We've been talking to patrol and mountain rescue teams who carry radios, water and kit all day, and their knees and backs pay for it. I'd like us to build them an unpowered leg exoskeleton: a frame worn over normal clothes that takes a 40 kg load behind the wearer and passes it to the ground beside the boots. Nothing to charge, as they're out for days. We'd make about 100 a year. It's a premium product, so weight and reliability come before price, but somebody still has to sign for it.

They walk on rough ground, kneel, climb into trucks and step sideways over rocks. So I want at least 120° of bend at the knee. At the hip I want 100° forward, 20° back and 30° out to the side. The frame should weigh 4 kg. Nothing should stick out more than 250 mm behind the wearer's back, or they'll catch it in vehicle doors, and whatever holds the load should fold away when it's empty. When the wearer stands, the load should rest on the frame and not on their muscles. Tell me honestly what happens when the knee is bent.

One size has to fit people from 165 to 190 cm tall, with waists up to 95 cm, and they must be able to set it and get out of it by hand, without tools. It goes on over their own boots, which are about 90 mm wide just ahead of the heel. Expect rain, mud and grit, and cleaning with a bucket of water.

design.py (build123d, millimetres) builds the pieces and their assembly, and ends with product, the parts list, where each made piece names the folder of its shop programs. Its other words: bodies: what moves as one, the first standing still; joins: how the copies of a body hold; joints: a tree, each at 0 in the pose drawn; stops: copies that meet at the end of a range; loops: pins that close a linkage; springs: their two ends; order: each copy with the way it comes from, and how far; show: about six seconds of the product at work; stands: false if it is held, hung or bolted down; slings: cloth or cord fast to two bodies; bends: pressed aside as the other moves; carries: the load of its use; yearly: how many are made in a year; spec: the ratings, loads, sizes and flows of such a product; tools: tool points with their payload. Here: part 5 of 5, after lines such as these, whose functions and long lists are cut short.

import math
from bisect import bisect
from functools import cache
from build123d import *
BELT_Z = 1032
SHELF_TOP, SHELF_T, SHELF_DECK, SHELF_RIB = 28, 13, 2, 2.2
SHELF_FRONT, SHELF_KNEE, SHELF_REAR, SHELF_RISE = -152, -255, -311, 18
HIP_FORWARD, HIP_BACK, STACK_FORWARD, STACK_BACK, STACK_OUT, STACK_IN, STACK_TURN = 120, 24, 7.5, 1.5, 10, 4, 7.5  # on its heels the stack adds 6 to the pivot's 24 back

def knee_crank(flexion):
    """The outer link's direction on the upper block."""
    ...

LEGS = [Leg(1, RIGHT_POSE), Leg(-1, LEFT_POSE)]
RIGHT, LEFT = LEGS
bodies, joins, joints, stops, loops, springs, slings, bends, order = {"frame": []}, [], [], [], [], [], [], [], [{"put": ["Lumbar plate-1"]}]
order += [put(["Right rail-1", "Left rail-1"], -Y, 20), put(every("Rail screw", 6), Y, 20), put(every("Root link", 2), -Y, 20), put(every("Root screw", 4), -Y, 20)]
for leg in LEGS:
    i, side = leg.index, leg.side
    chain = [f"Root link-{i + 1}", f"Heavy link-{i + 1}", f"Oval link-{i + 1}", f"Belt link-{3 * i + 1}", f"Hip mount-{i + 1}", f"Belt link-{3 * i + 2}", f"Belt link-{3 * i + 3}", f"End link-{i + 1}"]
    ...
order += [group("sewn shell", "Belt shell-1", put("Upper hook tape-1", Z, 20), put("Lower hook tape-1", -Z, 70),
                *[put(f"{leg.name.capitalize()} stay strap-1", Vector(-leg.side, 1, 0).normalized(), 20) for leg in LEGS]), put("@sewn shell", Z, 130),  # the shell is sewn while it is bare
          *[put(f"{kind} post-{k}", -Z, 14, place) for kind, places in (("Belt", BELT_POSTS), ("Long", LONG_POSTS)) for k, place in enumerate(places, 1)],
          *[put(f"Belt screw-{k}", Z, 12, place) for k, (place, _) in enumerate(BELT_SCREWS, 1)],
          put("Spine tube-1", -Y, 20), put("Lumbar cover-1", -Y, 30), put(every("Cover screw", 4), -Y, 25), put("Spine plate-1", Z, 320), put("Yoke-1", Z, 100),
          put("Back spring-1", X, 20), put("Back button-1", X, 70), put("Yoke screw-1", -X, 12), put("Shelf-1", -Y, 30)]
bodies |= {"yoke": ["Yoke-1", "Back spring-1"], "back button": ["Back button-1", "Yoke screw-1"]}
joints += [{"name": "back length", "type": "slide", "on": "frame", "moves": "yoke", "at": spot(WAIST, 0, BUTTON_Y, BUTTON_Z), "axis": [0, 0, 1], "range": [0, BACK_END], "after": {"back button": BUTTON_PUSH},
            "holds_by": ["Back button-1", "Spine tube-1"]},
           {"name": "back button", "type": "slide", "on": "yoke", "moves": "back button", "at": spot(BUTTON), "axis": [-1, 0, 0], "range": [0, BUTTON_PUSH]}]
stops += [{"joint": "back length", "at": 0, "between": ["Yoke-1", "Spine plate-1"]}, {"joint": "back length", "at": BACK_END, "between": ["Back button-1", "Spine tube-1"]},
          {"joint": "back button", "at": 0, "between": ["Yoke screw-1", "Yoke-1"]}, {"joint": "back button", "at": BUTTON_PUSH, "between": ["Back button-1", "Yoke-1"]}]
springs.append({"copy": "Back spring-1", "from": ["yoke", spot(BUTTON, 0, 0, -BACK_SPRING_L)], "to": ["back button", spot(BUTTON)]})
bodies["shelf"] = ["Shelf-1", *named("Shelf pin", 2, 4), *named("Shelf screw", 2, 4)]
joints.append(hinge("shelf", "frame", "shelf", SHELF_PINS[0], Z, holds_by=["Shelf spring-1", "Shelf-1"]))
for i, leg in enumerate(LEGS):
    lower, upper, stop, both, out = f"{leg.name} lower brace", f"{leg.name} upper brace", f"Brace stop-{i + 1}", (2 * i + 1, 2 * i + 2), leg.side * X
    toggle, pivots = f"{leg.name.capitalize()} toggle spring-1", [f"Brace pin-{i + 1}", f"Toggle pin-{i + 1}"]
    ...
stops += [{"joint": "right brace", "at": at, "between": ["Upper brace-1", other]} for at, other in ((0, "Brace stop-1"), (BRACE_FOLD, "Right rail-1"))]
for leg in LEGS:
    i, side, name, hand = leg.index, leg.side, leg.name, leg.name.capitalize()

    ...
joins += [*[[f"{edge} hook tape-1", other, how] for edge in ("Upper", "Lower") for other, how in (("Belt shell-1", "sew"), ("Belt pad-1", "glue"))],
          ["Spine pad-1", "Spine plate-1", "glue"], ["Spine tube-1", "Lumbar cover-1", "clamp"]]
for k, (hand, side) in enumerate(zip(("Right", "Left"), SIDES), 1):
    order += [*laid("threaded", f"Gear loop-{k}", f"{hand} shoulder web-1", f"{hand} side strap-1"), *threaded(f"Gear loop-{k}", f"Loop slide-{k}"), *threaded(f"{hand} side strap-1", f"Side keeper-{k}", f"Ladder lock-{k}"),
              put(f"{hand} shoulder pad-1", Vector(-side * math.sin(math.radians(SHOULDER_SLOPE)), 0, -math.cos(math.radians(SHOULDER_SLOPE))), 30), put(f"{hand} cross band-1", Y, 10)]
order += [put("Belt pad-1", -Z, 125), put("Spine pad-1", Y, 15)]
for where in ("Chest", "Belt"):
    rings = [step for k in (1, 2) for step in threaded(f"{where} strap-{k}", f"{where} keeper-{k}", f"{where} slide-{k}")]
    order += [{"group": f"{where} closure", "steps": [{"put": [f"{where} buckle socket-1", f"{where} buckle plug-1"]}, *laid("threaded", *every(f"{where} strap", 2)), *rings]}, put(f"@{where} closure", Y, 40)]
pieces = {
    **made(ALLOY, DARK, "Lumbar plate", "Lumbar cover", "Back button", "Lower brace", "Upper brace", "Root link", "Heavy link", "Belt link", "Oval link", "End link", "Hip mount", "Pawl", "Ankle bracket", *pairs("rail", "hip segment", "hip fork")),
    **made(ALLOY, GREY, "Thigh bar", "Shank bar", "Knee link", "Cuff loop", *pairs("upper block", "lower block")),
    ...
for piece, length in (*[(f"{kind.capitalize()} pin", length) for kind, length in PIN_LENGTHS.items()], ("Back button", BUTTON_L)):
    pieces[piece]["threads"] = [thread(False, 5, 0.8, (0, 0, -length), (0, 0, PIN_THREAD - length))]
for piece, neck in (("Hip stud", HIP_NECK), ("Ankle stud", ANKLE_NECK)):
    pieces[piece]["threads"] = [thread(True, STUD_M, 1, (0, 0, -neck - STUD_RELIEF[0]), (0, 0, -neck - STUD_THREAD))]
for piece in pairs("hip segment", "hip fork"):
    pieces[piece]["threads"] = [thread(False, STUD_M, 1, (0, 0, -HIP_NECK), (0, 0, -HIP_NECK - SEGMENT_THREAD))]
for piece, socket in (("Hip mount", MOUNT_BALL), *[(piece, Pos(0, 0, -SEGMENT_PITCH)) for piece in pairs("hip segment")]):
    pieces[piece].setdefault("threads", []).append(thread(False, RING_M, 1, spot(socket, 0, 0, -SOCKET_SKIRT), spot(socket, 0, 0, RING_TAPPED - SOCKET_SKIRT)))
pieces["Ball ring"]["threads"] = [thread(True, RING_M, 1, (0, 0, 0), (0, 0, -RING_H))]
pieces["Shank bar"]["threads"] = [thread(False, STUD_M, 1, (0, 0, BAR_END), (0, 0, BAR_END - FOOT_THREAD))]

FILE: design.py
def stride(right, left, seconds=0.8, **more):
    """A moment of the walk: hip flexion, knee flexion and ankle flexion of each leg, from standing upright. The stack bends as the leg swings forward, and stands on its heels as it trails."""
    move = dict(more)
    for leg, (hip, knee, ankle) in zip(LEGS, (right, left)):
        bend = min(max(hip / 5, -STACK_BACK), RIGHT.bend)
        move |= {**stack(leg, "lean", leg.bend - bend), f"{leg.name} hip": hip - 4 * bend - leg.hip, f"{leg.name} knee": knee_crank(leg.knee) - knee_crank(knee), f"{leg.name} ankle.lean": -ankle}
    return {"move": move, "seconds": seconds}


def stack(leg, motion, angle):
    return {f"{leg.name} hip ball {k}.{motion}": angle for k in range(1, 5)}


product = {
    "name": "Passive load-bearing leg exoskeleton",
    "yearly": 100,
    "pieces": pieces,
    "bodies": bodies,
    "joins": joins,
    "joints": joints,
    "stops": stops,
    "loops": loops,
    "springs": springs,
    "slings": slings,
    "bends": [*bends, *[[f"{hand} {band} band-1", f"Cuff loop-{2 * leg - k}"] for leg, hand in ((1, "Right"), (2, "Left")) for k, band in enumerate(("thigh", "calf"))],  # the cuffs' cloth gives behind a fully bent knee, and under the buckle
              *[[cloth, other] for leg, hand in ((1, "Right"), (2, "Left")) for cloth in (f"{hand} thigh band-1", f"Thigh patch-{leg}") for other in ("Belt buckle socket-1", "Belt buckle plug-1", f"Belt slide-{leg}", f"Belt keeper-{leg}")]],
    "order": order,
    "show": [stride((12, 0, -15), (10, 55, -15)), stride((0, 0, 0), (32, 30, 10)), stride((10, 60, -15), (6, 0, -10)), stride((30, 25, 10), (-12, 0, 5)), stride((85, 100, 15), (0, 0, -5), 1.1),
             stride((15, 15, 0), (0, 0, -5), 1.0, **stack(RIGHT, "tilt", -6), **stack(RIGHT, "turn", -5)), stride((29, 32, 0), (-8, 0, 0), 0.7, **stack(RIGHT, "tilt", 0), **stack(RIGHT, "turn", 0))],
    "tools": [{"on": "Shelf-1", "at": [0, (SHELF_FRONT + SHELF_REAR) / 2, BELT_Z + SHELF_TOP], "payload_kg": 40}],
    "carries": [{"on": ["Shelf-1"], "newtons": 392}],
    "stands": False,  # it is worn: belt and harness hold it on the wearer
    "spec": {"grams": 4000, "size": [None, None, 1490]},
}
